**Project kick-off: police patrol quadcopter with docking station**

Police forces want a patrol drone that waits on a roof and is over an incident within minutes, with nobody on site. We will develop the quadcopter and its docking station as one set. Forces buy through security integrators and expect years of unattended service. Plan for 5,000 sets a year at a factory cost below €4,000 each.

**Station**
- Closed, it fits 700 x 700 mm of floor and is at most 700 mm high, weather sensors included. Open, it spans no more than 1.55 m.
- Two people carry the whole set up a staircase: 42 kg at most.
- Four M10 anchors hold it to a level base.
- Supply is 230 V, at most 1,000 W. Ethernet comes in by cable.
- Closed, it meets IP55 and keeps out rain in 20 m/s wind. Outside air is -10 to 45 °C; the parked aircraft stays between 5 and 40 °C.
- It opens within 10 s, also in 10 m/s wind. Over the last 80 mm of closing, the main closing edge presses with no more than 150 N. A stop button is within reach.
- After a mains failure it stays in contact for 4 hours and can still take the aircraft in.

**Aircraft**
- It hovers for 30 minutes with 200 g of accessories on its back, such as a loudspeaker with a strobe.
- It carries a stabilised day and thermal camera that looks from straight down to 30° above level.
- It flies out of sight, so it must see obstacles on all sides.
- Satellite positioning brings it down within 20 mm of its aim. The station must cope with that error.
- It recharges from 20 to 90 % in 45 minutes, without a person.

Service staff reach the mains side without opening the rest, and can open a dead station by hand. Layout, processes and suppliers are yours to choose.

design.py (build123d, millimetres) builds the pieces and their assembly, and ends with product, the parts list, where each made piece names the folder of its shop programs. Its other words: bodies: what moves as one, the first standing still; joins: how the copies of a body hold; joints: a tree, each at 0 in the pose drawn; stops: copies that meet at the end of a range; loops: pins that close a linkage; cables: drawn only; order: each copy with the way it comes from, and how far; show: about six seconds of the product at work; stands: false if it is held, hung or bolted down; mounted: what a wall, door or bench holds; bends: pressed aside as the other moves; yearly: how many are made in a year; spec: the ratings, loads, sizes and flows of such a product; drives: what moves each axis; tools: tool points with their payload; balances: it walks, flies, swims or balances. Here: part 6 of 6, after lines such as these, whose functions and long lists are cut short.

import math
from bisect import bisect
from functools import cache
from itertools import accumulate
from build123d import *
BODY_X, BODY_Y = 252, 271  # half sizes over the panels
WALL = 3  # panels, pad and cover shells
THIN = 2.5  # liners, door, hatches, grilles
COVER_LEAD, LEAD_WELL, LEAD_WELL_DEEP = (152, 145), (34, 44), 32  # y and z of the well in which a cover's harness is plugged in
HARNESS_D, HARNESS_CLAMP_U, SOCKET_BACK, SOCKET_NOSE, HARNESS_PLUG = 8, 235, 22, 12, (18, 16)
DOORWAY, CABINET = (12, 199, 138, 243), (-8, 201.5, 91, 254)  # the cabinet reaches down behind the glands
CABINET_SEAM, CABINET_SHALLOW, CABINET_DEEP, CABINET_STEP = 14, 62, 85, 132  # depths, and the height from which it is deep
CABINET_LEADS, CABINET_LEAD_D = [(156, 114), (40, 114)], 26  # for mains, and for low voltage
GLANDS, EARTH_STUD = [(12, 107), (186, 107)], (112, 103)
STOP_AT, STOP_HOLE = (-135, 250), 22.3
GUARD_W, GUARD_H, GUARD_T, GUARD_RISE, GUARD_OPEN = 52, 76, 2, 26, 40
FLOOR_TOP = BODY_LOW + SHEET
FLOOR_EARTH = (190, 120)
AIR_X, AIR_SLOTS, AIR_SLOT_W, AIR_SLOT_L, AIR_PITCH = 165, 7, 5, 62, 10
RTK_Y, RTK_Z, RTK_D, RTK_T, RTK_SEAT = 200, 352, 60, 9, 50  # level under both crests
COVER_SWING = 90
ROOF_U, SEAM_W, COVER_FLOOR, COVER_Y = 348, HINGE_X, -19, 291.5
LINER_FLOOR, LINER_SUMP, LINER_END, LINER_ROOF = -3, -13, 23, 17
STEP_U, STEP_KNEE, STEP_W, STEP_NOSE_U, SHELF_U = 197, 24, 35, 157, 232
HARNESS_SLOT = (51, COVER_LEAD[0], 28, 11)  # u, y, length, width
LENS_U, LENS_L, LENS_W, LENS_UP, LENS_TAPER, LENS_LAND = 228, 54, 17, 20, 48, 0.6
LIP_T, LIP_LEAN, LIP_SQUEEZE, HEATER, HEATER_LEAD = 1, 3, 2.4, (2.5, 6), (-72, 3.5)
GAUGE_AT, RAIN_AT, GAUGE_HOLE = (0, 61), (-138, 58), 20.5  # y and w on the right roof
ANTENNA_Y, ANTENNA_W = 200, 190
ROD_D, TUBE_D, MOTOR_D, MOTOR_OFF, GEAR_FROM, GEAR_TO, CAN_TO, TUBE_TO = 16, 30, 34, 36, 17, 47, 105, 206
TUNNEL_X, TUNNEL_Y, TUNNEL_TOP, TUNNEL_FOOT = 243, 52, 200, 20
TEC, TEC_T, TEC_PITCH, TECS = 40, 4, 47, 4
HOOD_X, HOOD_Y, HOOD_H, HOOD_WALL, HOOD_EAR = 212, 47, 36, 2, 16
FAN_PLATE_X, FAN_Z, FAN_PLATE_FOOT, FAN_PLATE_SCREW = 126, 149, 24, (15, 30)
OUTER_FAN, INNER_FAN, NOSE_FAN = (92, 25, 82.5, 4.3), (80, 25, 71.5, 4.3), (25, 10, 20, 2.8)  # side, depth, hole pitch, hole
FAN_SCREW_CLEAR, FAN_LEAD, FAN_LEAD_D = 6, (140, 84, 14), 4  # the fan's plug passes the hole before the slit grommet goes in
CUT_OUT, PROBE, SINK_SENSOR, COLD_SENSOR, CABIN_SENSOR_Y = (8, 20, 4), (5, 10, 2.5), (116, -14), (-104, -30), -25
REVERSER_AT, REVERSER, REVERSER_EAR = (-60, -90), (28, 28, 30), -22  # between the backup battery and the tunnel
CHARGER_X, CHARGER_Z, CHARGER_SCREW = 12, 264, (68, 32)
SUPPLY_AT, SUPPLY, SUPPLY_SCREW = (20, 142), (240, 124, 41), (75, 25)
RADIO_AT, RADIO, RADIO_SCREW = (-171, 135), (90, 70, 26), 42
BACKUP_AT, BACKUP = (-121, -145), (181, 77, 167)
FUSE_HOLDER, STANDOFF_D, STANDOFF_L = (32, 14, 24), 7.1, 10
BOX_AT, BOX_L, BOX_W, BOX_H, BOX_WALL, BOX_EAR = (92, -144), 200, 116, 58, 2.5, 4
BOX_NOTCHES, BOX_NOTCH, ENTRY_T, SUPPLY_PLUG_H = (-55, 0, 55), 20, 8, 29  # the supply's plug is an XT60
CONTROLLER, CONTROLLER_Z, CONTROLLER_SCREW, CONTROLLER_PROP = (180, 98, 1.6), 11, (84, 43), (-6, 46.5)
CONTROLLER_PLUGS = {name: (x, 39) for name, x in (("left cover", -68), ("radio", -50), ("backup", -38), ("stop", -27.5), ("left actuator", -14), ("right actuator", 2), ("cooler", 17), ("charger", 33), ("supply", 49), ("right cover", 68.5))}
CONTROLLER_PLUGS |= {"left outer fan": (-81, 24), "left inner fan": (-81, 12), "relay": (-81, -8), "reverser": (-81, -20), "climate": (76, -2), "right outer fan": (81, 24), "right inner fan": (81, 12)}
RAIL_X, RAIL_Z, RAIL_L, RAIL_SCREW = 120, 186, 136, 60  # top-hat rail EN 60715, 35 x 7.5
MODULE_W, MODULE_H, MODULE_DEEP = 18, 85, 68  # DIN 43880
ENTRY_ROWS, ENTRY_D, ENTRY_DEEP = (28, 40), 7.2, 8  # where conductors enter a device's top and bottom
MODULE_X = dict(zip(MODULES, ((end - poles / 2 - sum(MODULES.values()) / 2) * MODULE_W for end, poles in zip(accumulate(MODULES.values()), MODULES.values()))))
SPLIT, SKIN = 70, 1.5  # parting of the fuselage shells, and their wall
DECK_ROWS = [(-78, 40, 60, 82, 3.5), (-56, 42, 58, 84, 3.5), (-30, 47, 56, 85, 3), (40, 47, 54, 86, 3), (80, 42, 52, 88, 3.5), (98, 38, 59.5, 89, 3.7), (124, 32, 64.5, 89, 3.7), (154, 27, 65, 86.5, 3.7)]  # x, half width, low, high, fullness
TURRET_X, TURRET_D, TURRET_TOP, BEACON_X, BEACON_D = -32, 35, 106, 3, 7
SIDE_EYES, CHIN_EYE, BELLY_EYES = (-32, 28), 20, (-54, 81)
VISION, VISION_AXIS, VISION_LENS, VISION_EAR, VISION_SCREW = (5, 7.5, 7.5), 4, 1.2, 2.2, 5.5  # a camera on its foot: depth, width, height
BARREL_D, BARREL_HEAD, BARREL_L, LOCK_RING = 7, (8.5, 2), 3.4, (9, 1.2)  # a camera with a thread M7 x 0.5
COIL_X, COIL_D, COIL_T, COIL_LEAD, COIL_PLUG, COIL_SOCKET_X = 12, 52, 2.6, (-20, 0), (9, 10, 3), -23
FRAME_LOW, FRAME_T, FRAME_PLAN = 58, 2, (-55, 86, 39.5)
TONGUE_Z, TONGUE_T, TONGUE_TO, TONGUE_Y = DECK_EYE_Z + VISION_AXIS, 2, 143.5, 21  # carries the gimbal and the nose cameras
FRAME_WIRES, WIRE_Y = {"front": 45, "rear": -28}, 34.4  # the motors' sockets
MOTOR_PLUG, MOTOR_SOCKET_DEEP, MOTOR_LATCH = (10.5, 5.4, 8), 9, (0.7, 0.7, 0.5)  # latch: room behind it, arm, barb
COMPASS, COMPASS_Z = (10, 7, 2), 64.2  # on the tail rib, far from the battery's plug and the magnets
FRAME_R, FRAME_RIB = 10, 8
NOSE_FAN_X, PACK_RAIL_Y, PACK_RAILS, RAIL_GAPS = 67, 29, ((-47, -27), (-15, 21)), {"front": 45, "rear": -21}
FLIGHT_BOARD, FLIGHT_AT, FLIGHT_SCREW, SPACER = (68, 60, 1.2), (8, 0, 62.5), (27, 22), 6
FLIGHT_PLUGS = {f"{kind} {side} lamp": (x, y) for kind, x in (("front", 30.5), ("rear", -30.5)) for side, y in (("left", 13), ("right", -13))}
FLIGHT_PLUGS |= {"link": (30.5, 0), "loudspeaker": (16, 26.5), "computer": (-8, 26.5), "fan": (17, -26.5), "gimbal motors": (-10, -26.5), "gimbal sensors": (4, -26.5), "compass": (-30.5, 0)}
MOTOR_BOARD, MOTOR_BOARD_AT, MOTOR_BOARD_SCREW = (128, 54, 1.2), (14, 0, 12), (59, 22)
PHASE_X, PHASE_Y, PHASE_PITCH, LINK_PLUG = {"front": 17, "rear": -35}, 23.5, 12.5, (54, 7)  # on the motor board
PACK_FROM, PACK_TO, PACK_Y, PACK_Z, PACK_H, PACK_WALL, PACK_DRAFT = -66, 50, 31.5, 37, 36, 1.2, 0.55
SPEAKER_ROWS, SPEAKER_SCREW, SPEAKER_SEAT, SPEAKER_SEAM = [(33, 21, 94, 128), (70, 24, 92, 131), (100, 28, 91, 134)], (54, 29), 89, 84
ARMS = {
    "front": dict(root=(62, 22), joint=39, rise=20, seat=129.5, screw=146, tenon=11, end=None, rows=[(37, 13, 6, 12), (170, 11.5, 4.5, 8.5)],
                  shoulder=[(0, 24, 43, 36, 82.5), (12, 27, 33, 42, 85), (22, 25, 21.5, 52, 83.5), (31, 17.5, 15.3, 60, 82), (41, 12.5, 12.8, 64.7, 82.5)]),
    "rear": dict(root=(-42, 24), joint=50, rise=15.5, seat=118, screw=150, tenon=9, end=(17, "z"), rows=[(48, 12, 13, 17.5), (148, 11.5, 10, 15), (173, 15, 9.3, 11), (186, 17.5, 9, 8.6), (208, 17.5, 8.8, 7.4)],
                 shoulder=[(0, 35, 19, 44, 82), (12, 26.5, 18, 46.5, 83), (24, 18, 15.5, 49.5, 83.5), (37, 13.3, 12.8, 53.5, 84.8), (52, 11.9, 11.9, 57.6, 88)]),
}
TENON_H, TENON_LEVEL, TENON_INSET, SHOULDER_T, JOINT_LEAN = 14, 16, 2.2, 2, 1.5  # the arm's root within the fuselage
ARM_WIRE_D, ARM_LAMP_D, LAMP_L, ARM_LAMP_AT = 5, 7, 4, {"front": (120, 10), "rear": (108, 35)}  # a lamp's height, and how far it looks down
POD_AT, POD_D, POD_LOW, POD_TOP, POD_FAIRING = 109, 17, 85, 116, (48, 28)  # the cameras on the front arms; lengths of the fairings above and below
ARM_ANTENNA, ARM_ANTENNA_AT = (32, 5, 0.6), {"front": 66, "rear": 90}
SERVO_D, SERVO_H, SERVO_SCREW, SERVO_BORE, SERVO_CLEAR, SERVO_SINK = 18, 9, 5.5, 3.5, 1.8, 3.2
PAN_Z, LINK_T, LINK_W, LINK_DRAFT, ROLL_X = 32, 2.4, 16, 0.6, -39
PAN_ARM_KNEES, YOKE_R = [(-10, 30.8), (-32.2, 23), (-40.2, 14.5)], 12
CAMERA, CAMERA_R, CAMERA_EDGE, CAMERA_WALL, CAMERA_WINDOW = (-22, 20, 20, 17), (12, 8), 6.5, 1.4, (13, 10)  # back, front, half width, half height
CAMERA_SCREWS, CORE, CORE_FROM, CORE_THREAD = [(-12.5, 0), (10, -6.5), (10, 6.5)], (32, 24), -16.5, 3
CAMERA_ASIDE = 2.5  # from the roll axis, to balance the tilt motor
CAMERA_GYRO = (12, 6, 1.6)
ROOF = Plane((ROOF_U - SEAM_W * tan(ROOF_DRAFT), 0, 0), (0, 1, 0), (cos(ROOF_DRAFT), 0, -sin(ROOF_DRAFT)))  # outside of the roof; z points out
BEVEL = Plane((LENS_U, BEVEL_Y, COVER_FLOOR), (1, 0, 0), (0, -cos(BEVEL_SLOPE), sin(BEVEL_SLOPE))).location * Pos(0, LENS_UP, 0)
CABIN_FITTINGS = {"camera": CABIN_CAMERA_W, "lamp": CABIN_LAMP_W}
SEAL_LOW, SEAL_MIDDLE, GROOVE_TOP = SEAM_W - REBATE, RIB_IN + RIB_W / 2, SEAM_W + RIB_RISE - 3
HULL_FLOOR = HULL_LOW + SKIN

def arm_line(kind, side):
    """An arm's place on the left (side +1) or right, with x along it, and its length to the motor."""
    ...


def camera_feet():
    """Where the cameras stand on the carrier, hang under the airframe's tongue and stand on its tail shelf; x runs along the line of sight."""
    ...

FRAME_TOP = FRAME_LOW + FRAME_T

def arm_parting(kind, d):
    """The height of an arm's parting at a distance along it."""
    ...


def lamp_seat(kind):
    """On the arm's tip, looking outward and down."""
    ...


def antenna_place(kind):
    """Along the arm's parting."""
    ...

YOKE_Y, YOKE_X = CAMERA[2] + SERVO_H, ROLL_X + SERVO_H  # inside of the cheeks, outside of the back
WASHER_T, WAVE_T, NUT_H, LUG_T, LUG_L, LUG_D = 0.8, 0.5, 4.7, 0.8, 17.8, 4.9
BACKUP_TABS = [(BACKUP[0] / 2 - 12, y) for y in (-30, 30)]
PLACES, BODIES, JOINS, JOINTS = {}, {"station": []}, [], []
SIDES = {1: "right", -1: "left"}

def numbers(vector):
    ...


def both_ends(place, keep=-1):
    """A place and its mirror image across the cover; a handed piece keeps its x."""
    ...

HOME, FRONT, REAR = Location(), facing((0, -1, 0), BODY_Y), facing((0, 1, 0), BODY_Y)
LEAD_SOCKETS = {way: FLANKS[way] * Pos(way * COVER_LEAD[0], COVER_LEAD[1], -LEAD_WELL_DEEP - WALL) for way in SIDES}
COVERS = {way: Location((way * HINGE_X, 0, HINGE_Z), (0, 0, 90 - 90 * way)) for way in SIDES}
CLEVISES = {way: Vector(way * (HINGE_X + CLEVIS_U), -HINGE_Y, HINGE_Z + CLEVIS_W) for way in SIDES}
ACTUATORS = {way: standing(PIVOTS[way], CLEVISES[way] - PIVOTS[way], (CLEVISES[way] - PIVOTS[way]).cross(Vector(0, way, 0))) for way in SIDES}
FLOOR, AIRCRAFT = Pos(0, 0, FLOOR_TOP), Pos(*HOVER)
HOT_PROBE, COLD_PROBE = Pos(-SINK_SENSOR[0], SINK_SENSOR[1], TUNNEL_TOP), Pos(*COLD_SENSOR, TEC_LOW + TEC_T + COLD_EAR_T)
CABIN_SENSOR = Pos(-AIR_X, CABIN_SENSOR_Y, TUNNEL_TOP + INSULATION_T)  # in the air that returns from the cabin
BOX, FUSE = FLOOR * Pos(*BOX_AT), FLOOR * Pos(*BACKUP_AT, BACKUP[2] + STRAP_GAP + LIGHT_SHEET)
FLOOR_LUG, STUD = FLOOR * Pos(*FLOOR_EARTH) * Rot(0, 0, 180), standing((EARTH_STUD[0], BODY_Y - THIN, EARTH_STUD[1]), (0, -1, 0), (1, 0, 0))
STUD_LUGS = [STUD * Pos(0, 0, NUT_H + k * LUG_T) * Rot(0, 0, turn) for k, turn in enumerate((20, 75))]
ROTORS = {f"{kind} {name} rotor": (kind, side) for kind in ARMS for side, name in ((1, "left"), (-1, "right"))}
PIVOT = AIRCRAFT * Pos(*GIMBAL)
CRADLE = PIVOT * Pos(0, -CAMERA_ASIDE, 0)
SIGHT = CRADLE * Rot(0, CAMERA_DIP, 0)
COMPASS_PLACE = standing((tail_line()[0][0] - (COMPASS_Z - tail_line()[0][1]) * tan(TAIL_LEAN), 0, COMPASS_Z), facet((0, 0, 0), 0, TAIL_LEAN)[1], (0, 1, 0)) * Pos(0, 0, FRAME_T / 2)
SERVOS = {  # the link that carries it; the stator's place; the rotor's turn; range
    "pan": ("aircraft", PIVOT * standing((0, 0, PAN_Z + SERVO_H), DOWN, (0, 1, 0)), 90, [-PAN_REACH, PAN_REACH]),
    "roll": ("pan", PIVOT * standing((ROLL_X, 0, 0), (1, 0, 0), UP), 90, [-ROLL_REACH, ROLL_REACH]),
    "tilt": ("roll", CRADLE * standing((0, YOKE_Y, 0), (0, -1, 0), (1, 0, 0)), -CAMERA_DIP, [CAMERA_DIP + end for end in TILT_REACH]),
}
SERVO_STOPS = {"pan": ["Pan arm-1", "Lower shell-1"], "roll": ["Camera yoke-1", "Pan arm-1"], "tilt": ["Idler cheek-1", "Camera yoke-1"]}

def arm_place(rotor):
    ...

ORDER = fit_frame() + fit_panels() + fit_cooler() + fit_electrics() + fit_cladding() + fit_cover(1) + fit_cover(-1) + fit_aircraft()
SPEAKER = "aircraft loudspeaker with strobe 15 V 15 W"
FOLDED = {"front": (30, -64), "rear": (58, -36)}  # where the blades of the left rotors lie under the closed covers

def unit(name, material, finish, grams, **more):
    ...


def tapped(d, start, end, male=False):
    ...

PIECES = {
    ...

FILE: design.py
    "Barrel camera": unit("sealed wide-angle camera module, thread M7 x 0.5, 5 V 0.2 W", "aluminium", "#15171c plastic", 0.6, threads=[tapped(BARREL_D, (0, 0, 0), (0, 0, -BARREL_L), True)]),
    "Lock ring": unit("slotted lock ring M7 x 0.5", "aluminium", "black anodised", 0.07, threads=[tapped(BARREL_D, (0, 0, 0), (0, 0, LOCK_RING[1]))]),
    "Side window": unit("coated glass window 9 x 2.5", "glass", "#15171c plastic", 0.4),
    "Small window": unit("coated glass window 7 x 1.5", "glass", "#15171c plastic", 0.14),
    "Belly window": unit("coated glass window 9 x 1.2", "glass", "#15171c plastic", 0.19),
    "Arm lamp": unit("LED lamp green 7 mm, 5 V 0.2 W", "pc", "#4fe07a plastic", 0.3),
    "Beacon": unit("LED beacon white 7 mm, 5 V 0.5 W", "pc", "white plastic", 0.4),
    "RTK antenna": unit("GNSS helix antenna with RTK receiver 5 V", "fr4", "copper", 12),
    "Compass": unit("three-axis magnetometer module 3.3 V, I2C, coated", "fr4", "green", 0.4),
    "Arm antenna": unit("printed antenna 2.4 and 5.8 GHz, 32 x 5, with micro-coaxial lead", "fr4", "black plastic", 0.6),
    "Bay mesh": unit("self-adhesive water-repellent vent mesh 50 x 27", "pet", "black plastic", 0.2),
    "Tail mesh": unit("self-adhesive water-repellent vent mesh 24 x 8.5", "pet", "black plastic", 0.05),
    "Compute module": unit("vision and radio computer module with heat sink, 7 to 18 V 6 W, with 5 V outlets for cameras", "aluminium", "black anodised", 34),
    "Spacer": unit("aluminium round spacer M2 x 6, plain, outside 4", "aluminium", "aluminium", 0.15),
    "Receiver coil": unit("inductive charging receiver with ferrite and synchronous rectifier 17 V 150 W, potted", "copper", "copper", 28),
    "Coil plug": unit("keyed flat cable plug, 2 poles 12 A, with leads", "pa6", "black plastic", 0.8),
    "Cell spacer": unit("self-adhesive foam tape 20 x 3", "foam", "black rubber", 0.2),
    "Cell cushion": unit("self-adhesive foam pad 40 x 22 x 5", "foam", "black rubber", 0.3),
    "Cell pad": unit("self-adhesive soft foam pad 70 x 24 x 2.5", "foam", "black rubber", 0.4),
    "Cell": unit("lithium pouch cell 3.69 V 7.8 Ah, 112 x 56 x 7.1", "aluminium", "aluminium", 118),
    "Protection board": unit("4S battery protection board with thermistor, fuse and blade plug, 60 A", "fr4", "black plastic", 26),
    "Battery socket": unit("blade battery socket 60 A", "pa6", "black plastic", 5),
    "Loudspeaker": unit(SPEAKER, "abs", "#5c5f61 plastic", 118),
    "Strobe": unit(SPEAKER, "pc", "#b8483c plastic", 6),
    "Loudspeaker grille": unit(SPEAKER, "abs", "black plastic", 6),
    "Idler outer ring": {"bought": "BEARING 683"},
    "Idler inner ring": {"bought": "BEARING 683"},
    "Idler pin": {"bought": "ISO2338 3x10", "finish": "stainless steel"},
    "Pad bolt": unit("socket screw M5 x 16, zinc plated, with a moulded yellow cap 14 x 10", "steel", "#e2c62a plastic", 5, threads=[tapped(5, (0, 0, -1.6), (0, 0, -16), True)]),
    "Clinch nut M4": {"bought": "CLINCH M4"},
    "Clinch nut M5": {"bought": "CLINCH M5"},
    "Battery stop": {"bought": "STANDOFF M4x10"},
    "Nylon washer": {"bought": "NYLON M4"},
    "Wave washer": {"bought": "DIN137 M4", "finish": "stainless steel"},

    "Countersunk screw M1.6x5": unit("countersunk screw M1.6 x 5, cross recess, A2, ISO 7046", "stainless steel", "stainless steel", 0.08, threads=[tapped(1.6, (0, 0, -0.8), (0, 0, -5), True)]),
    "Clip 9": {"bought": "DIN6799 9", "finish": "stainless steel"},
    "Clip 6": {"bought": "DIN6799 6", "finish": "stainless steel"},
    "Earth stud": {"bought": "ISO7380 M5x20", "finish": "stainless steel"},
    "Earth nut": {"bought": "ISO4032 M5", "finish": "stainless steel"},
    "Button screw M4x6": {"bought": "ISO7380 M4x6", "finish": "stainless steel"},
    "Button screw M4x8": {"bought": "ISO7380 M4x8", "finish": "stainless steel"},
    "Button screw M5x10": {"bought": "ISO7380 M5x10", "finish": "stainless steel"},
    "Button screw M5x12": {"bought": "ISO7380 M5x12", "finish": "stainless steel"},
    "Button screw M5x6": {"bought": "ISO7380 M5x6", "finish": "stainless steel"},
    "Cap screw M1.6x4": {"bought": "ISO4762 M1.6x4", "finish": "stainless steel"},
    "Cap screw M1.6x5": {"bought": "ISO4762 M1.6x5", "finish": "stainless steel"},
    "Cap screw M2x12": {"bought": "ISO4762 M2x12", "finish": "stainless steel"},
    "Cap screw M2x8": {"bought": "ISO4762 M2x8", "finish": "stainless steel"},
    "Cap screw M4x16": {"bought": "ISO4762 M4x16", "finish": "stainless steel"},
    "Cap screw M6x16": {"bought": "ISO4762 M6x16", "finish": "stainless steel"},
    "Pan screw M2x12": {"bought": "ISO7045 M2x12", "finish": "stainless steel"},
    "Pan screw M2x20": {"bought": "ISO7045 M2x20", "finish": "stainless steel"},
    "Pan screw M2x6": {"bought": "ISO7045 M2x6", "finish": "black paint"},
    "Screw 2.2x6.5": {"bought": "TAPPING 2.2x6.5", "finish": "black paint"},
    "Screw 3.5x13": {"bought": "TAPPING 3.5x13", "finish": "black paint"},
    "Screw 3.5x9.5": {"bought": "TAPPING 3.5x9.5", "finish": "stainless steel"},
    "Screw 4.2x13": {"bought": "TAPPING 4.2x13", "finish": "black paint"},
    "Screw 4.2x16": {"bought": "TAPPING 4.2x16", "finish": "black paint"},
    "Screw 4.2x9.5": {"bought": "TAPPING 4.2x9.5", "finish": "stainless steel"},
    "Screw 5.5x9.5": {"bought": "TAPPING 5.5x9.5", "finish": "stainless steel"},
}
for name, piece in PIECES.items():
    if "bought" not in piece:
        piece["folder"] = name.lower().replace(" ", "_")


# ---------------------------------------------------------------- wiring
# 230 V, 5 A: gland, circuit breaker, mains arrester, and a sheathed lead to the power supply. Earth: terminal block, and from there stud, floor, mains arrester and supply case.
# 28 V, 26 A from the power supply to the controller. Its two bridges drive the cover actuators (2.5 A each), and are fed through the stop button.
#   The processor reads each bridge's current and sets its limit by the cover's angle: 39 N m on the way, and 1.3 A (29 N m, 120 N at the seam) over the last 20 degrees.
#   A cover that reaches its limit, or whose Hall pulses slow down, backs off.
#   Its switches feed the cooling modules (two strings of two, 10 A), the charger (6 A), four fans (0.5 A), seam heater, lamps and the coils of both relays.
#   The modules' current passes the cut-out on the hot sink, and the reversing relay, which makes them heat the cabin in frost.
#   It is set by the thermistors on both sinks and the cabin sensor, and shut off when a fan's tacho stops. Pulses bring the 28 V down to 24 V for actuators and fans.
# 12 V from the controller's converter, or from the backup battery through its 10 A fuse and the relay, which opens before the battery runs flat:
#   processor, radio module, gauges (on the controller's bus), cabin camera; and the covers, at half speed (7 A in all). The controller charges it with 1 A to 13.6 V.
# The two RTK antennas under the pad go to the radio module by coaxial leads.
# Each cover has one sleeved harness with a plug beside its rear hinge; cabin camera and link antennas reach the radio module through it on micro-coaxial leads.
# 14.8 V, 43 A from the flight battery (60 A) to the motor board, whose four bridges drive the rotors through the sockets in the airframe; shunts hold each to 10 A.
#   The receiver coil charges through it (10 A, 15 A fuse). From there 2.5 A (4 A fuse) go to the flight board, which hands the 14.8 V on to computer and loudspeaker,
#   and makes 8 V for its three gimbal bridges, 5 V for lamps and fan, and 3.3 V for compass, angle sensors and the camera's gyro.
#   The computer feeds and reads all cameras, the beacon, the RTK antenna and the four link antennas in the arms.

def cable(d, finish, *legs, core=0, of=1):
    """A lead through points, alone or as one core of a bundle; each leg is a link, a place on it, and points in that place."""
    points = [(link, (place * Pos(*point)).position) for link, place, through in legs for point in through]
    chords = [(b[1] - a[1]).normalized() for a, b in zip(points, points[1:])]
    ways = [(a + b).normalized() for a, b in zip(chords[:1] + chords, chords + chords[-1:])]
    aside, lay, through = Plane((0, 0, 0), z_dir=ways[0]).x_dir, d / 2 / math.sin(math.pi / of) if of > 1 else 0, []
    for (link, point), way in zip(points, ways):
        aside = (aside - way * aside.dot(way)).normalized()
        through.append([link, numbers(point + aside.rotate(Axis((0, 0, 0), way), 360 * core / of) * lay), numbers(way)])
    return {"d": d, "finish": finish, "through": through}


def bundle(d, colours, *legs):
    return [cable(d, f"{colour} plastic", *legs, core=k, of=len(colours)) for k, colour in enumerate(colours)]


PAIR, PHASES = ("red", "black"), ("black",) * 3


def fixed(*points):
    return "station", HOME, points


def over_cooler(x):
    crest = TUNNEL_TOP + HOOD_H + 8
    return [(x, -HOOD_Y - 18, crest - 40), (x, 8 - HOOD_Y, crest), (x, HOOD_Y - 8, crest), (x, HOOD_Y + 22, crest - 30)]


def from_controller(plug, notch, slot, over=None, pole=0, high=12):
    """From a plug of that height on the controller board out through a notch of its box, and over the cooler if it goes to the rear."""
    x, z, edge = BOX_AT[0] + BOX_NOTCHES[notch] + 4.5 * (slot % 3 - 1), FLOOR_TOP + BOX_H - 11 + 4 * (slot // 3), BOX_AT[1] + BOX_W / 2
    a, b, board = BOX_AT[0] + CONTROLLER_PLUGS[plug][0] + pole, BOX_AT[1] + CONTROLLER_PLUGS[plug][1], FLOOR_TOP + CONTROLLER_Z + CONTROLLER[2]
    points = [(a, b, board), (a, b, board + high), ((a + 2 * x) / 3, edge - 14, z - 3.5), (x, edge - 4, z), (x, edge + 5, z + 1), (x, edge + 16 + 2 * (slot // 3), z + 14)]
    return fixed(*points, *(over_cooler(over) if over else []))


def to_module(name, pole, end, row):
    """Into the top (end +1) or bottom of a device on the rail, at its rear (row 0) or front terminal."""
    x, y = RAIL_X - MODULE_X[name] + pole * MODULE_W, BODY_Y - CABINET_DEEP + ENTRY_ROWS[row]
    return [(x, y, RAIL_Z + end * (MODULE_H / 2 + out)) for out in (4, -ENTRY_DEEP)]


def jumper(one, other, aside):
    """A short lead between two terminals at the top of the rail."""
    a, b = to_module(*one), to_module(*other)
    return [*a[::-1], tuple((Vector(a[0]) + Vector(b[0])) / 2 + Vector(0, aside, 14)), *b]


def into_cabinet(hole, a=0, b=0):
    """From the bay through the seal for mains (hole 0) or for low voltage."""
    x, z = CABINET_LEADS[hole]
    return [(x + a, BODY_Y - CABINET_SHALLOW + y, z + b + rise) for y, rise in ((-45, 4), (-8, 0), (5, 0))]


def supply_outlet(k):
    return [(SUPPLY_AT[0] + SUPPLY[0] / 2 + a, SUPPLY_AT[1] + 14 * k + c, FLOOR_TOP + SUPPLY[2] / 2 + b) for a, c, b in ((38, -14, 30), (38, -5, 8), (18, 0, 0), (6, 0, 0))]


def module_lead(n, pole):
    return (n - (TECS - 1) / 2) * TEC_PITCH + 30 * pole - 15, -TEC / 2, TUNNEL_TOP + 1.2


def radio_plug(k):
    return [(RADIO_AT[0] + RADIO[0] / 2 + 22, RADIO_AT[1] + 12 * k, FLOOR_TOP + 50), (RADIO_AT[0] + RADIO[0] / 2, RADIO_AT[1] + 12 * k, FLOOR_TOP + 14)]


def cabinet_cables():
    """The site's cables lose their sheaths inside the cabinet, and the supply's lead leaves it in its own."""
    (net, _), (mains, z) = GLANDS
    inside, outlet, channel = (mains, BODY_Y - 16, z), into_cabinet(0)[-1], CABINET[1] - 10
    down = lambda k: [(channel - 16, 212 - 4 * k, 244), (channel, 208 - 4 * k, 226), (channel, 210 - 4 * k, 152), (channel - 5, 222 + 3 * k, 126), (outlet[0] + 10, 228 + 2 * k, outlet[2] + 2), outlet]
    cables = [cable(11, "black rubber", fixed((mains + 40, BODY_Y + 330, 5.5), (mains + 22, BODY_Y + 190, 6), (mains + 4, BODY_Y + 105, 62), (mains, BODY_Y + 40, z), (mains, BODY_Y, z), inside)),
              cable(7, "black rubber", fixed(*into_cabinet(0)[::-1], *supply_outlet(1)))]
    for k, finish in enumerate(("brown plastic", "blue plastic")):
        feed = to_module("Circuit breaker", 0.5 - k, -1, 1)
        cables.append(cable(3, finish, fixed(inside, (mains - 8, 240, z + 2 + 3 * k), (feed[0][0] + 6, 230, z + 18), *feed)))
        cables.append(cable(3, finish, fixed(*to_module("Circuit breaker", 0.5 - k, 1, 0)[::-1], (feed[0][0] + 8, 213 - 2 * k, 243 + 2 * k), *down(k + 1))))
        cables.append(cable(3, finish, fixed(*jumper(("Circuit breaker", 0.5 - k, 1, 1), ("Mains arrester", 0.5 - k, 1, 1), 6 - 9 * k))))
    earth = lambda *points: cable(3, "#9bbf2a plastic", fixed(*points))
    to_lug = lambda place: [tuple((place * Pos(LUG_L + a, 0, LUG_D / 2 + b)).position) for a, b in ((12, 6), (1, 0.1), (-6.5, 0.1))]
    cables += [earth(inside, (mains - 4, 238, z + 6), *to_module("Terminal block", 0, -1, 1)),
               earth(*to_lug(STUD_LUGS[0])[::-1], (160, 236, z + 2), (172, 220, z + 14), *to_module("Terminal block", 0, -1, 0)),
               earth(*jumper(("Terminal block", 0, 1, 1), ("Mains arrester", 0.5, 1, 0), 0)),
               earth(*to_module("Terminal block", 0, 1, 0)[::-1], (channel - 8, 212, 241), *down(0)[1:]),
               earth(*to_lug(STUD_LUGS[1])[::-1], (134, 234, 126), *into_cabinet(0, -7, 4)[::-1], (150, FLOOR_EARTH[1] + 8, 105), *to_lug(FLOOR_LUG))]
    arrester = to_module("Network arrester", 0, -1, 1)
    return cables + [cable(7, "black rubber", fixed((mains + 30, BODY_Y + 330, 3.5), (mains + 8, BODY_Y + 190, 4), (net + 12, BODY_Y + 105, 62), (net, BODY_Y + 40, z), (net, BODY_Y, z), (net, BODY_Y - 12, z), (net + 12, 238, z - 4), (net + 38, 229, z - 5), (*arrester[0][:2], z + 16), *arrester)),
                     cable(5, "grey plastic", fixed(*to_module("Network arrester", 0, -1, 0)[::-1], (64, 220, z + 14), (52, 226, z + 6), *into_cabinet(1, 0, -3)[::-1], (-40, 150, 130), *radio_plug(0))),
                     cable(3, "grey plastic", from_controller("relay", 0, 3, -92), fixed((0, 125, 170), *into_cabinet(1, -6, 3), (30, 226, z + 24), (34, 222, 226), (58, 216, 246), *to_module("Relay", 0, 1, 0)))]


def cooler_cables():
    z, relay = module_lead(0, 0)[2], lambda a, b: [(REVERSER_AT[0] + a, REVERSER_AT[1] + b, FLOOR_TOP + REVERSER[2] + up) for up in (22, 0)]
    notch = lambda a: [(a, -HOOD_Y - 16, z - 10), (a, -HOOD_Y - 6, z + 1.5), (a, 3 - HOOD_Y, z + 0.1)]
    cut_out = lambda k: [*notch(2 + 3 * k), (12 + 3 * k, -36 - 2 * k, z), (30, -31 - 2 * k, z), (96, -31 - 2 * k, z), (106, -21 - 2 * k, z), (SINK_SENSOR[0] - CUT_OUT[0] / 2, SINK_SENSOR[1] - 3 * k, z)]
    cables = [cable(2, "red plastic", from_controller("cooler", 1, 6, pole=-2.5), fixed((40, -64, 160), *cut_out(0))),
              cable(2, "red plastic", fixed(*relay(-8, 8)[::-1], (-20, -72, 160), *cut_out(1))),
              cable(2, "black plastic", from_controller("cooler", 1, 7, pole=2.5), fixed((30, -68, 142), *relay(8, 8))),
              cable(2.4, "grey plastic", from_controller("reverser", 0, 8), fixed((5, -74, 138), *relay(0, -8)))]
    for k, finish in enumerate(("red plastic", "black plastic")):
        for n in range(k, TECS, 2):
            x, y, _ = module_lead(n, k)
            cables.append(cable(1.6, finish, fixed(*relay(10 * k - 5, n - 2)[::-1], (4 * k - 18, -76, 160), *notch(3 * k - 4), (x / 10 + 4 * k - 2, 9 - HOOD_Y, z), (x * 0.8, 9 - HOOD_Y, z), (x, y - 6, z), (x, y, z))))
    for n in range(0, TECS, 2):  # two modules in series
        (a, y, _), (b, _, _) = module_lead(n, 1), module_lead(n + 1, 0)
        cables.append(cable(1.6, "black plastic", fixed((a, y, z), (a + 2, y - 4, z), (b - 2, y - 4, z), (b, y, z))))
    fork, on = (-88, -33, z), lambda place, *point: tuple((place * Pos(*point)).position)
    cables.append(cable(2, "grey plastic", from_controller("climate", 2, 4), fixed((60, -66, 170), *notch(-6.5), (-14, -39, z), (-34, -34, z), fork)))
    branches = [[(-104, -22, z), on(HOT_PROBE, PROBE[0] / 2, 0, 1.2)],
                [(-104, -25, z), (-112, -22.5, z + 0.5), (-115, -25, z + 5), (-112, -29, z + 7.5), on(COLD_PROBE, -PROBE[0] / 2, 0, 1.2)],
                [(-104, -23.5, z), (-116, -22.5, z + 0.5), (-130, -24, z + 4), on(CABIN_SENSOR, 12, 0, 4)]]
    return cables + [cable(1.2, "grey plastic", fixed(fork, *branch)) for branch in branches]


def station_cables():
    cables = cabinet_cables() + cooler_cables()
    cables += [cable(4, "grey plastic", from_controller("radio", 0, 0, -104), fixed(*radio_plug(-1))),
               cable(4, "#e0a020 plastic", from_controller("stop", 0, 1, -98), fixed((-120, 170, STOP_AT[1] - 6), (STOP_AT[0], BODY_Y + GUARD_T - 47, STOP_AT[1])))]
    for k, finish in enumerate(("red plastic", "black plastic")):
        cables.append(cable(4.2, finish, from_controller("supply", 2, 6 + k, 96 + 5 * k, 7.2 * k - 3.6, SUPPLY_PLUG_H), fixed(*supply_outlet(-3 + k))))
    for way, across in ((-1, over_cooler(-110)), (1, [(-60, 160, 220)])):  # coaxial, with slack to lift the pad
        cables.append(cable(2.8, "black rubber", fixed((RTK_D / 4, way * RTK_Y, RTK_Z - RTK_T), (RTK_D / 4, way * RTK_Y, RTK_Z - RTK_T - 15), (-30, way * 160, 280), *[(-100, -88, 238)] * (way < 0), *across, *radio_plug(-2.3 + way * 0.3))))
    plus, minus = ([(BACKUP_AT[0] + x + a, BACKUP_AT[1] + y, FLOOR_TOP + BACKUP[2] + b) for a, b in ((way * 12, 16), (0, 5))] for way, (x, y) in zip((-1, 1), BACKUP_TABS))
    fuse = lambda way: [tuple((FUSE * Pos(way * (FUSE_HOLDER[0] / 2 + a), 0, 8 + a / 4)).position) for a in (14, 0)]
    to_relay = lambda row: [*into_cabinet(1, 5 * row, 5 - 2 * row), (52 + 4 * row, 230 + 4 * row, 121), (76, 222 + 8 * row, 124), *to_module("Relay", 0, -1, row)]
    cables += [cable(2.5, "red plastic", fixed(*plus[::-1], *fuse(1))),  # the battery's tabs take insulated receptacles
               cable(2.5, "red plastic", fixed(*fuse(-1)[::-1], (-150, -94, 236), *over_cooler(-86), (-10, 125, 170), *to_relay(0))),
               cable(2.5, "red plastic", from_controller("backup", 0, 4, -80, -2), fixed((-10, 115, 165), *to_relay(1))),
               cable(2.5, "black plastic", from_controller("backup", 0, 5, pole=2), fixed((-25, -92, 165), *minus))]
    cables.append(cable(5, "black rubber", from_controller("charger", 1, 1), fixed((CHARGER_X + 20, -HOOD_Y - 20, 215), (CHARGER_X + 5, -HOOD_Y - 8, CHARGER_Z - 16), (CHARGER_X, -35, CHARGER_Z - 12))))
    for way, side in SIDES.items():
        x, level, _ = FAN_LEAD
        cables.append(cable(2.8, "black rubber", from_controller(f"{side} outer fan", way + 1, 3 - 3 * way, -117 * (way < 0)),
                            ("station", Rot(0, 0, 90 - 90 * way), [(x - 14, -TUNNEL_Y - 18, level + 18), (x, -TUNNEL_Y - 5, level), (x, 3 - TUNNEL_Y, level), (x, 18 - TUNNEL_Y, level + 5), (x, -24, FAN_Z - 38)])))
        cables.append(cable(2.8, "black rubber", from_controller(f"{side} inner fan", way + 1, 4 - 3 * way), fixed((way * (AIR_X - 50), -HOOD_Y - 28, 180), (way * (AIR_X - 10), -HOOD_Y - 18, 210), (way * AIR_X, -HOOD_Y - 6, TUNNEL_TOP + HOOD_H + 6), (way * AIR_X, 0.5 - INNER_FAN[0] / 2, TUNNEL_TOP + HOOD_H + 12))))
        cables.append(cable(5, "black rubber", from_controller(f"{side} actuator", 1, 4 + way), fixed((way * 8, -120, 225)), (f"{side} actuator", ACTUATORS[way], [(-MOTOR_OFF - 14, -way * 50, GEAR_FROM + 4), (-MOTOR_OFF, -way * (MOTOR_D / 2 + 1), GEAR_FROM + 15)])))
        cables += cover_cables(way)
    return cables


def cover_cables(way):
    """The harness crosses beside the rear hinge and slides through a slot in the liner; its slack lies between liner and shell."""
    link, at, (y, z), (u, lead, _, _) = f"{SIDES[way]} cover", COVERS[way], COVER_LEAD, HARNESS_SLOT
    under, fork = (COVER_FLOOR + WALL + LINER_FLOOR - THIN) / 2, (SHELF_U + 55, way * 150, 0)
    roof = lambda a, w, deep: tuple(ROOF.from_local_coords((a, w, -deep)))
    socket = lambda *point: tuple((LEAD_SOCKETS[way] * Pos(*point)).position)
    split = socket(0, 0, -SOCKET_BACK)
    cables = [cable(5, "black rubber", from_controller(link, way + 1, 2, way * 107 + (way < 0) * -4), fixed((way * 140, y - 30, z + 25), socket(0, 3, -SOCKET_BACK - 14), split)),
              cable(4, "black rubber", fixed(*radio_plug(1.5 + way / 2)[::-1], (way * 140, y - 8, z - 10), socket(0, -3, -SOCKET_BACK - 14), split)),
              cable(HARNESS_D, "black rubber", fixed(socket(0, 0, SOCKET_NOSE + HARNESS_PLUG[1]), (way * (BODY_X + 4), y, z)),
                    (link, at, [(a, way * lead, w) for a, w in ((u - 28, 17), (u, LINER_FLOOR), (u + 26, under), (u + 50, under), (STEP_U, under), (HARNESS_CLAMP_U, under), (HARNESS_CLAMP_U + 15, under))] + [fork]))]
    branches = [[(LENS_U + 10, side * 235, 4), tuple((both_ends(BEVEL)[side < 0] * Pos(0, 0, WALL + 2)).position)] for side in (-1, 1)]
    branches += [[roof(a, 50, 9), roof(a, 110, 9), roof(a, ANTENNA_W - 30, WALL + 1.5)] for a in (-ANTENNA_Y, ANTENNA_Y)]
    if way > 0:
        branches += [[roof(a + 20, w - 20, 36), roof(a, w, 11)] for a, w in (GAUGE_AT, RAIN_AT)]
    else:
        branches += [[roof(a, 40, 16), roof(a, 56, 9), roof(a, (w + 26) / 2, 9), roof(a, w - 30, 9), roof(0, w - 12, 9), roof(0, w - 8, LINER_ROOF)] for a, w in zip((0, 26), CABIN_FITTINGS.values())]
        branches += [[roof(HEATER_LEAD[0], 40, 16), *(roof(HEATER_LEAD[0], w, 9) for w in (56, 80, 120, 170, SEAL_LOW - 30)), *((ROOF_U - SEAL_MIDDLE, HEATER_LEAD[0], w) for w in (SEAL_LOW - 8, GROOVE_TOP - HEATER[1]))]]
    return cables + [cable(2, "black rubber", (link, at, [fork, *branch])) for branch in branches]

def aircraft_cables():
    inside = lambda *points: ("aircraft", AIRCRAFT, points)
    lower, upper, computer = MOTOR_BOARD_AT[2] + MOTOR_BOARD[2], FLIGHT_AT[2] + FLIGHT_BOARD[2], FLIGHT_AT[2] + 2 * FLIGHT_BOARD[2] + SPACER
    cables = []

    def at_plug(name):
        x, y = FLIGHT_PLUGS[name]
        out = (math.copysign(6, x), 0) if abs(x) > abs(y) + 8 else (0, math.copysign(5, y))
        return [(FLIGHT_AT[0] + x + out[0], y + out[1], upper + 2.2), (FLIGHT_AT[0] + x, y, upper + 0.6)]

    for rotor, (kind, side) in ROTORS.items():
        x, ahead, length = FRAME_WIRES[kind], 1 if kind == "front" else -1, arm_line(kind, side)[1]
        arm = lambda *points: ("aircraft", arm_place(rotor), [(-13, 0, SPLIT), (-7, 0, SPLIT), *points])
        along = lambda y, end: [(d, y, arm_parting(kind, d) + 2.5 * (d > TENON_LEVEL)) for d in (1, 13, ARMS[kind]["joint"], 60, 85, 110, ARMS[kind]["screw"], length - 14) if d <= end]
        socket, plug = [(x, side * WIRE_Y, FRAME_LOW - MOTOR_SOCKET_DEEP - down) for down in (8, 0)], [(x, side * WIRE_Y, FRAME_TOP + MOTOR_PLUG[2] + up) for up in (0, 2.5)]
        for k in range(len(PHASES)):
            pad = MOTOR_BOARD_AT[0] + PHASE_X[kind] + PHASE_PITCH * (k - 1) - 0.8 * side
            start = [(pad, side * PHASE_Y, lower), (pad, side * (PHASE_Y + 0.5), lower + 2.5), ((pad + 3 * RAIL_GAPS[kind]) / 4, side * 26, lower + 3.3)]
            cables.append(cable(1.3, "black rubber", inside(*start, (RAIL_GAPS[kind], side * 31, lower + 3.3), ((x + RAIL_GAPS[kind]) / 2, side * (WIRE_Y + 0.5), 26), *socket), core=k, of=len(PHASES)))
        cables += bundle(1.3, PHASES, inside(*plug, (x - 1, side * 28, SPLIT + 6), (x - 1, side * 16, SPLIT + 3)), arm(*along(5, length), (length - 2, 0, ARMS[kind]["seat"] - 5), (length - 2, 0, ARMS[kind]["seat"])))
        cables += bundle(0.6, PAIR, inside(*at_plug(f"{rotor[:-6]} lamp")[::-1]), arm(*along(-5, length), (length + 2, -5, lamp_seat(kind).position.Z + 1), tuple((lamp_seat(kind) * Pos(0, 0, 0.6 - LAMP_L)).position)))
        coax = lambda y: inside((FLIGHT_AT[0] + ahead * 30, side * y, computer), (FLIGHT_AT[0] + ahead * 34, side * y, computer + 3))
        cables.append(cable(0.8, "black rubber", coax(14), arm(*along(-4, ARMS[kind]["joint"]), tuple((antenna_place(kind) * Pos(-ARM_ANTENNA[0] / 2, 0, ARM_ANTENNA[2])).position))))
        if kind == "front":
            cables.append(cable(0.8, "black rubber", coax(10), arm(*along(-4, 90), (POD_AT - 4, -2, POD_TOP - 12), (POD_AT, 0, POD_TOP - BARREL_L))))
    on = lambda place, *point: tuple((place * Pos(*point)).position)
    past_frame = lambda x, side: [(x, side * y, z) for y, z in ((FRAME_PLAN[2] + 1, FRAME_LOW - FRAME_RIB - 2), (FRAME_PLAN[2] + 1.1, FRAME_TOP + 1), (35, computer + 2), (30, computer + 3), (27, computer))]
    low, high = camera_feet()
    for foot in low:
        x, y, z = on(foot, -VISION[0] / 2, 0, VISION[2] - 1.5)
        side = math.copysign(1, y)
        way = [(x - 4, y + side, z + 1), (70, side * 29, 24), (56, side * 38.5, 34), *past_frame(27, side)] if x > PACK_TO else [(x + 1, side * 33, z + 3), (x + 2, side * 37, 27), *past_frame(-21 if x < 0 else 25, side)]
        cables.append(cable(0.8, "black rubber", inside((x, y, z), *way)))
    for x in BELLY_EYES:
        way = [(x - 0.5, 8, 16), (76, 13, 20), (68, 28, 27), (56, 38.5, 37), *past_frame(29, 1)] if x > 0 else [(x, 10, 15), (-52, 30, 15), (-40, 34, 22), (-28, 38.5, 34), *past_frame(-22, 1)]
        cables.append(cable(0.8, "black rubber", inside((x, 0, HULL_FLOOR + BARREL_L), (x, 1, HULL_FLOOR + BARREL_L + 2), *way)))
    for foot in high:
        x, y, z = on(foot, -VISION[0] / 2, 0, VISION_AXIS)
        over = TONGUE_Z + TONGUE_T + 2
        way = [(x - 1.5, y / 2, z + 1), (x - 6, y / 3, TONGUE_Z), (x - 13, y / 3, over), (95, y / 3, over), (60, y / 3, TONGUE_Z), (40, y / 2, computer)] if x > 0 else [(x + 8, y / 2, z), (-36, y / 6, z), (-24, y / 3, computer)]
        cables.append(cable(0.8, "black rubber", inside((x, y, z), *way)))
    link = inside((MOTOR_BOARD_AT[0] + LINK_PLUG[0], LINK_PLUG[1], lower), (66, 9, 30), (54, 8, 43), (52, 4, FRAME_LOW), (50, 2, upper + 1), *at_plug("link"))
    cables += [*bundle(1.8, PAIR, inside((COIL_SOCKET_X - COIL_PLUG[0], 0, 5.6), (-36.5, 5, 6.4), (-33, 12, 8.6), (-24, 9, 9.5), (COIL_LEAD[0], 2, 10), (*COIL_LEAD, MOTOR_BOARD_AT[2]))),
               cable(1, "grey plastic", inside(tuple((COMPASS_PLACE * Pos(0, 0, COMPASS[2])).position), *at_plug("compass"))),
               *bundle(1.4, (*PAIR, "grey"), link),
               *bundle(0.7, PAIR, inside((NOSE_FAN_X - NOSE_FAN[0] / 2, -4, FRAME_LOW - 5), (52, -4, FRAME_LOW), (47, -9, upper + 3), (45, -22, upper + 3), (38, -29.5, upper + 3), *at_plug("fan"))),
               cable(1.2, "black rubber", inside((TURRET_X + 8, 0, TURRET_TOP - SKIN - 20), (TURRET_X + 9, 0, computer + 5), (TURRET_X + 11, 0, computer))),
               *bundle(0.6, PAIR, inside((BEACON_X, 0, DECK_ROWS[3][3] - LAMP_L + 0.6), (-17, 2, computer + 10), (-21, 6, computer))),
               *bundle(1.1, (*PAIR, "grey"), inside((SPEAKER_SCREW[0], 0, SPEAKER_SEAT), (SPEAKER_SCREW[0] - 1, 0, TONGUE_Z), (47, 6, upper + 6), (45, 24, upper + 4), (38, 30, upper + 3), *at_plug("loudspeaker"))),
               *bundle(1, (*PAIR, "grey"), inside(*at_plug("computer")[::-1], (3, 32, computer + 1), (3, 28, computer)))]
    top = PAN_Z + SERVO_H
    motors, sensors = (inside(*at_plug(f"gimbal {name}")[::-1], (FLIGHT_AT[0] + 12, -31.5, upper + 3), (32, -31, computer + 1), (46, -14, computer + 4)) for name in ("motors", "sensors"))
    down = ("aircraft", PIVOT, [(-60, 2, top + 10), (-32, 0, top + 12.5), (-10, 0, top + 8), (0, 0, top + 2), (0, 0, top - 2)])
    level, edge = PAN_ARM_KNEES[0][1], LINK_W / 2 + 1.5
    along = [(-3, edge, level), *((x, edge, z) for x, z in PAN_ARM_KNEES), (ROLL_X - 3.5, edge, 8)]
    pan = ("pan", PIVOT, [(0, 0, PAN_Z + 0.5), (0, 3, level), (0, edge - 2, level), *along, (ROLL_X - 5, 5, 3), (ROLL_X - 3.5, 0, 0), (ROLL_X + 1, 0, 0)])
    roll = ("roll", CRADLE, [(YOKE_X + 1, CAMERA_ASIDE, 0), (YOKE_X + 3.4, CAMERA_ASIDE + 0.8, 0.6), (YOKE_X + 4.2, 7, 3.5), (YOKE_X + 4.5, 20, 5), (-18, YOKE_Y - 1, 9.4), (-11, YOKE_Y + 3, 9.4), (-5, YOKE_Y + 4.2, 5), (0, YOKE_Y + 3.5, 0), (0, YOKE_Y - 1, 0)])
    legs = [down, pan, roll, ("tilt", SIGHT, [(0, CAMERA[2], 0), (0, 16, 0)])]
    for k in (1, 2, 3):
        cables += [*bundle(0.45, PHASES, motors, *legs[:k]), cable(0.6, "grey plastic", sensors, *legs[:k])]
    gyro = ("tilt", SIGHT, [(0, CAMERA[2], 0), (-1, 17.3, 1), (-10, 17.2, 4), (CORE_FROM - 0.5, 16.7, 4), (CORE_FROM - 1.2, 12, 2), (CORE_FROM - 0.8, CAMERA_GYRO[0] / 2, 0)])
    return cables + [cable(0.6, "grey plastic", sensors, *legs[:3], gyro), cable(1.2, "black rubber", inside((38, -6, computer), (46, -5, computer + 4)), *legs)]


CABLES = station_cables() + aircraft_cables()

SPIN = lambda turns: {rotor: 360 * turns for rotor in ROTORS}
LANDED = next(j["range"][1] for j in JOINTS if j["name"] == "landing")

product = {
    "name": "Police patrol quadcopter with docking station",
    "yearly": 5000,
    "pieces": PIECES,
    "bodies": BODIES,
    "joins": JOINS,
    "joints": JOINTS,
    "loops": [{"between": [f"{side} rod", f"{side} cover"], "at": numbers(CLEVISES[way]), "axis": [0, 1, 0]} for way, side in SIDES.items()],
    "stops": [{"joint": axis, "at": end, "between": pair} for axis, pair in SERVO_STOPS.items() for end in SERVOS[axis][3]],
    "bends": [["Rim seal-1", "Gauge liner-1"], ["Rim seal-2", "Cover liner-1"]],
    "drives": [
        # Their torques are those of the shortest lever, 56 with the cover open; where it is longer, up to 103, the current limit keeps them.
        *({"joint": f"{side} cover", "by": [f"Actuator housing-{k}", f"Actuator rod-{k}"], "rated": 33, "peak": 39, "speed": 12, "brake": True} for k, side in enumerate(SIDES.values(), 1)),
        *({"joint": rotor, "by": [f"Motor base-{k}", f"Motor bell-{k}"], "rated": 0.09, "peak": 0.17, "speed": 45000} for k, rotor in enumerate(ROTORS, 1)),
        *({"joint": axis, "by": [f"Gimbal stator-{k}", f"Gimbal rotor-{k}"], "rated": 0.005, "peak": 0.015, "speed": 100} for k, axis in enumerate(SERVOS, 1)),
    ],
    "tools": [{"on": "Top shell-1", "at": numbers((AIRCRAFT * Pos(SPEAKER_SCREW[0], 0, SPEAKER_SEAT)).position), "payload_kg": 0.2}],
    "balances": True,  # the aircraft flies; the station is anchored to its base
    "stands": False,
    "mounted": [f"Base bracket-{k}" for k in range(1, 5)],
    "cables": CABLES,
    "order": ORDER,
    "show": [
        {"move": {**SPIN(2), "tilt": -60, "pan": 20, "roll": 15, "wind cups": 180}, "seconds": 1, "steady": True},
        {"move": {**SPIN(4), "tilt": 30, "pan": -20, "roll": -15, "wind cups": 360}, "seconds": 1, "steady": True},
        {"move": {**SPIN(7), "tilt": 0, "pan": 0, "roll": 0, "landing": LANDED, "wind cups": 600}, "seconds": 1.8},
        {"move": {f"{rotor} blade {k + 1}": side * FOLDED[kind][k if side > 0 else 1 - k] for rotor, (kind, side) in ROTORS.items() for k in (0, 1)}, "seconds": 0.6},
        {"move": {"right cover": COVER_SWING, "left cover": COVER_SWING}, "seconds": 2},
    ],
    # The bay in the body is ventilated and drained: all that lies in it is potted or has its own seals. The cabin is closed by the seam seal and the rim seals.
    "spec": {"grams": 37600, "size": [None, 583, None], "volts": 230, "watts": 1000, "ip": 55, "hot": {"Seam heater-1": 65}},
}
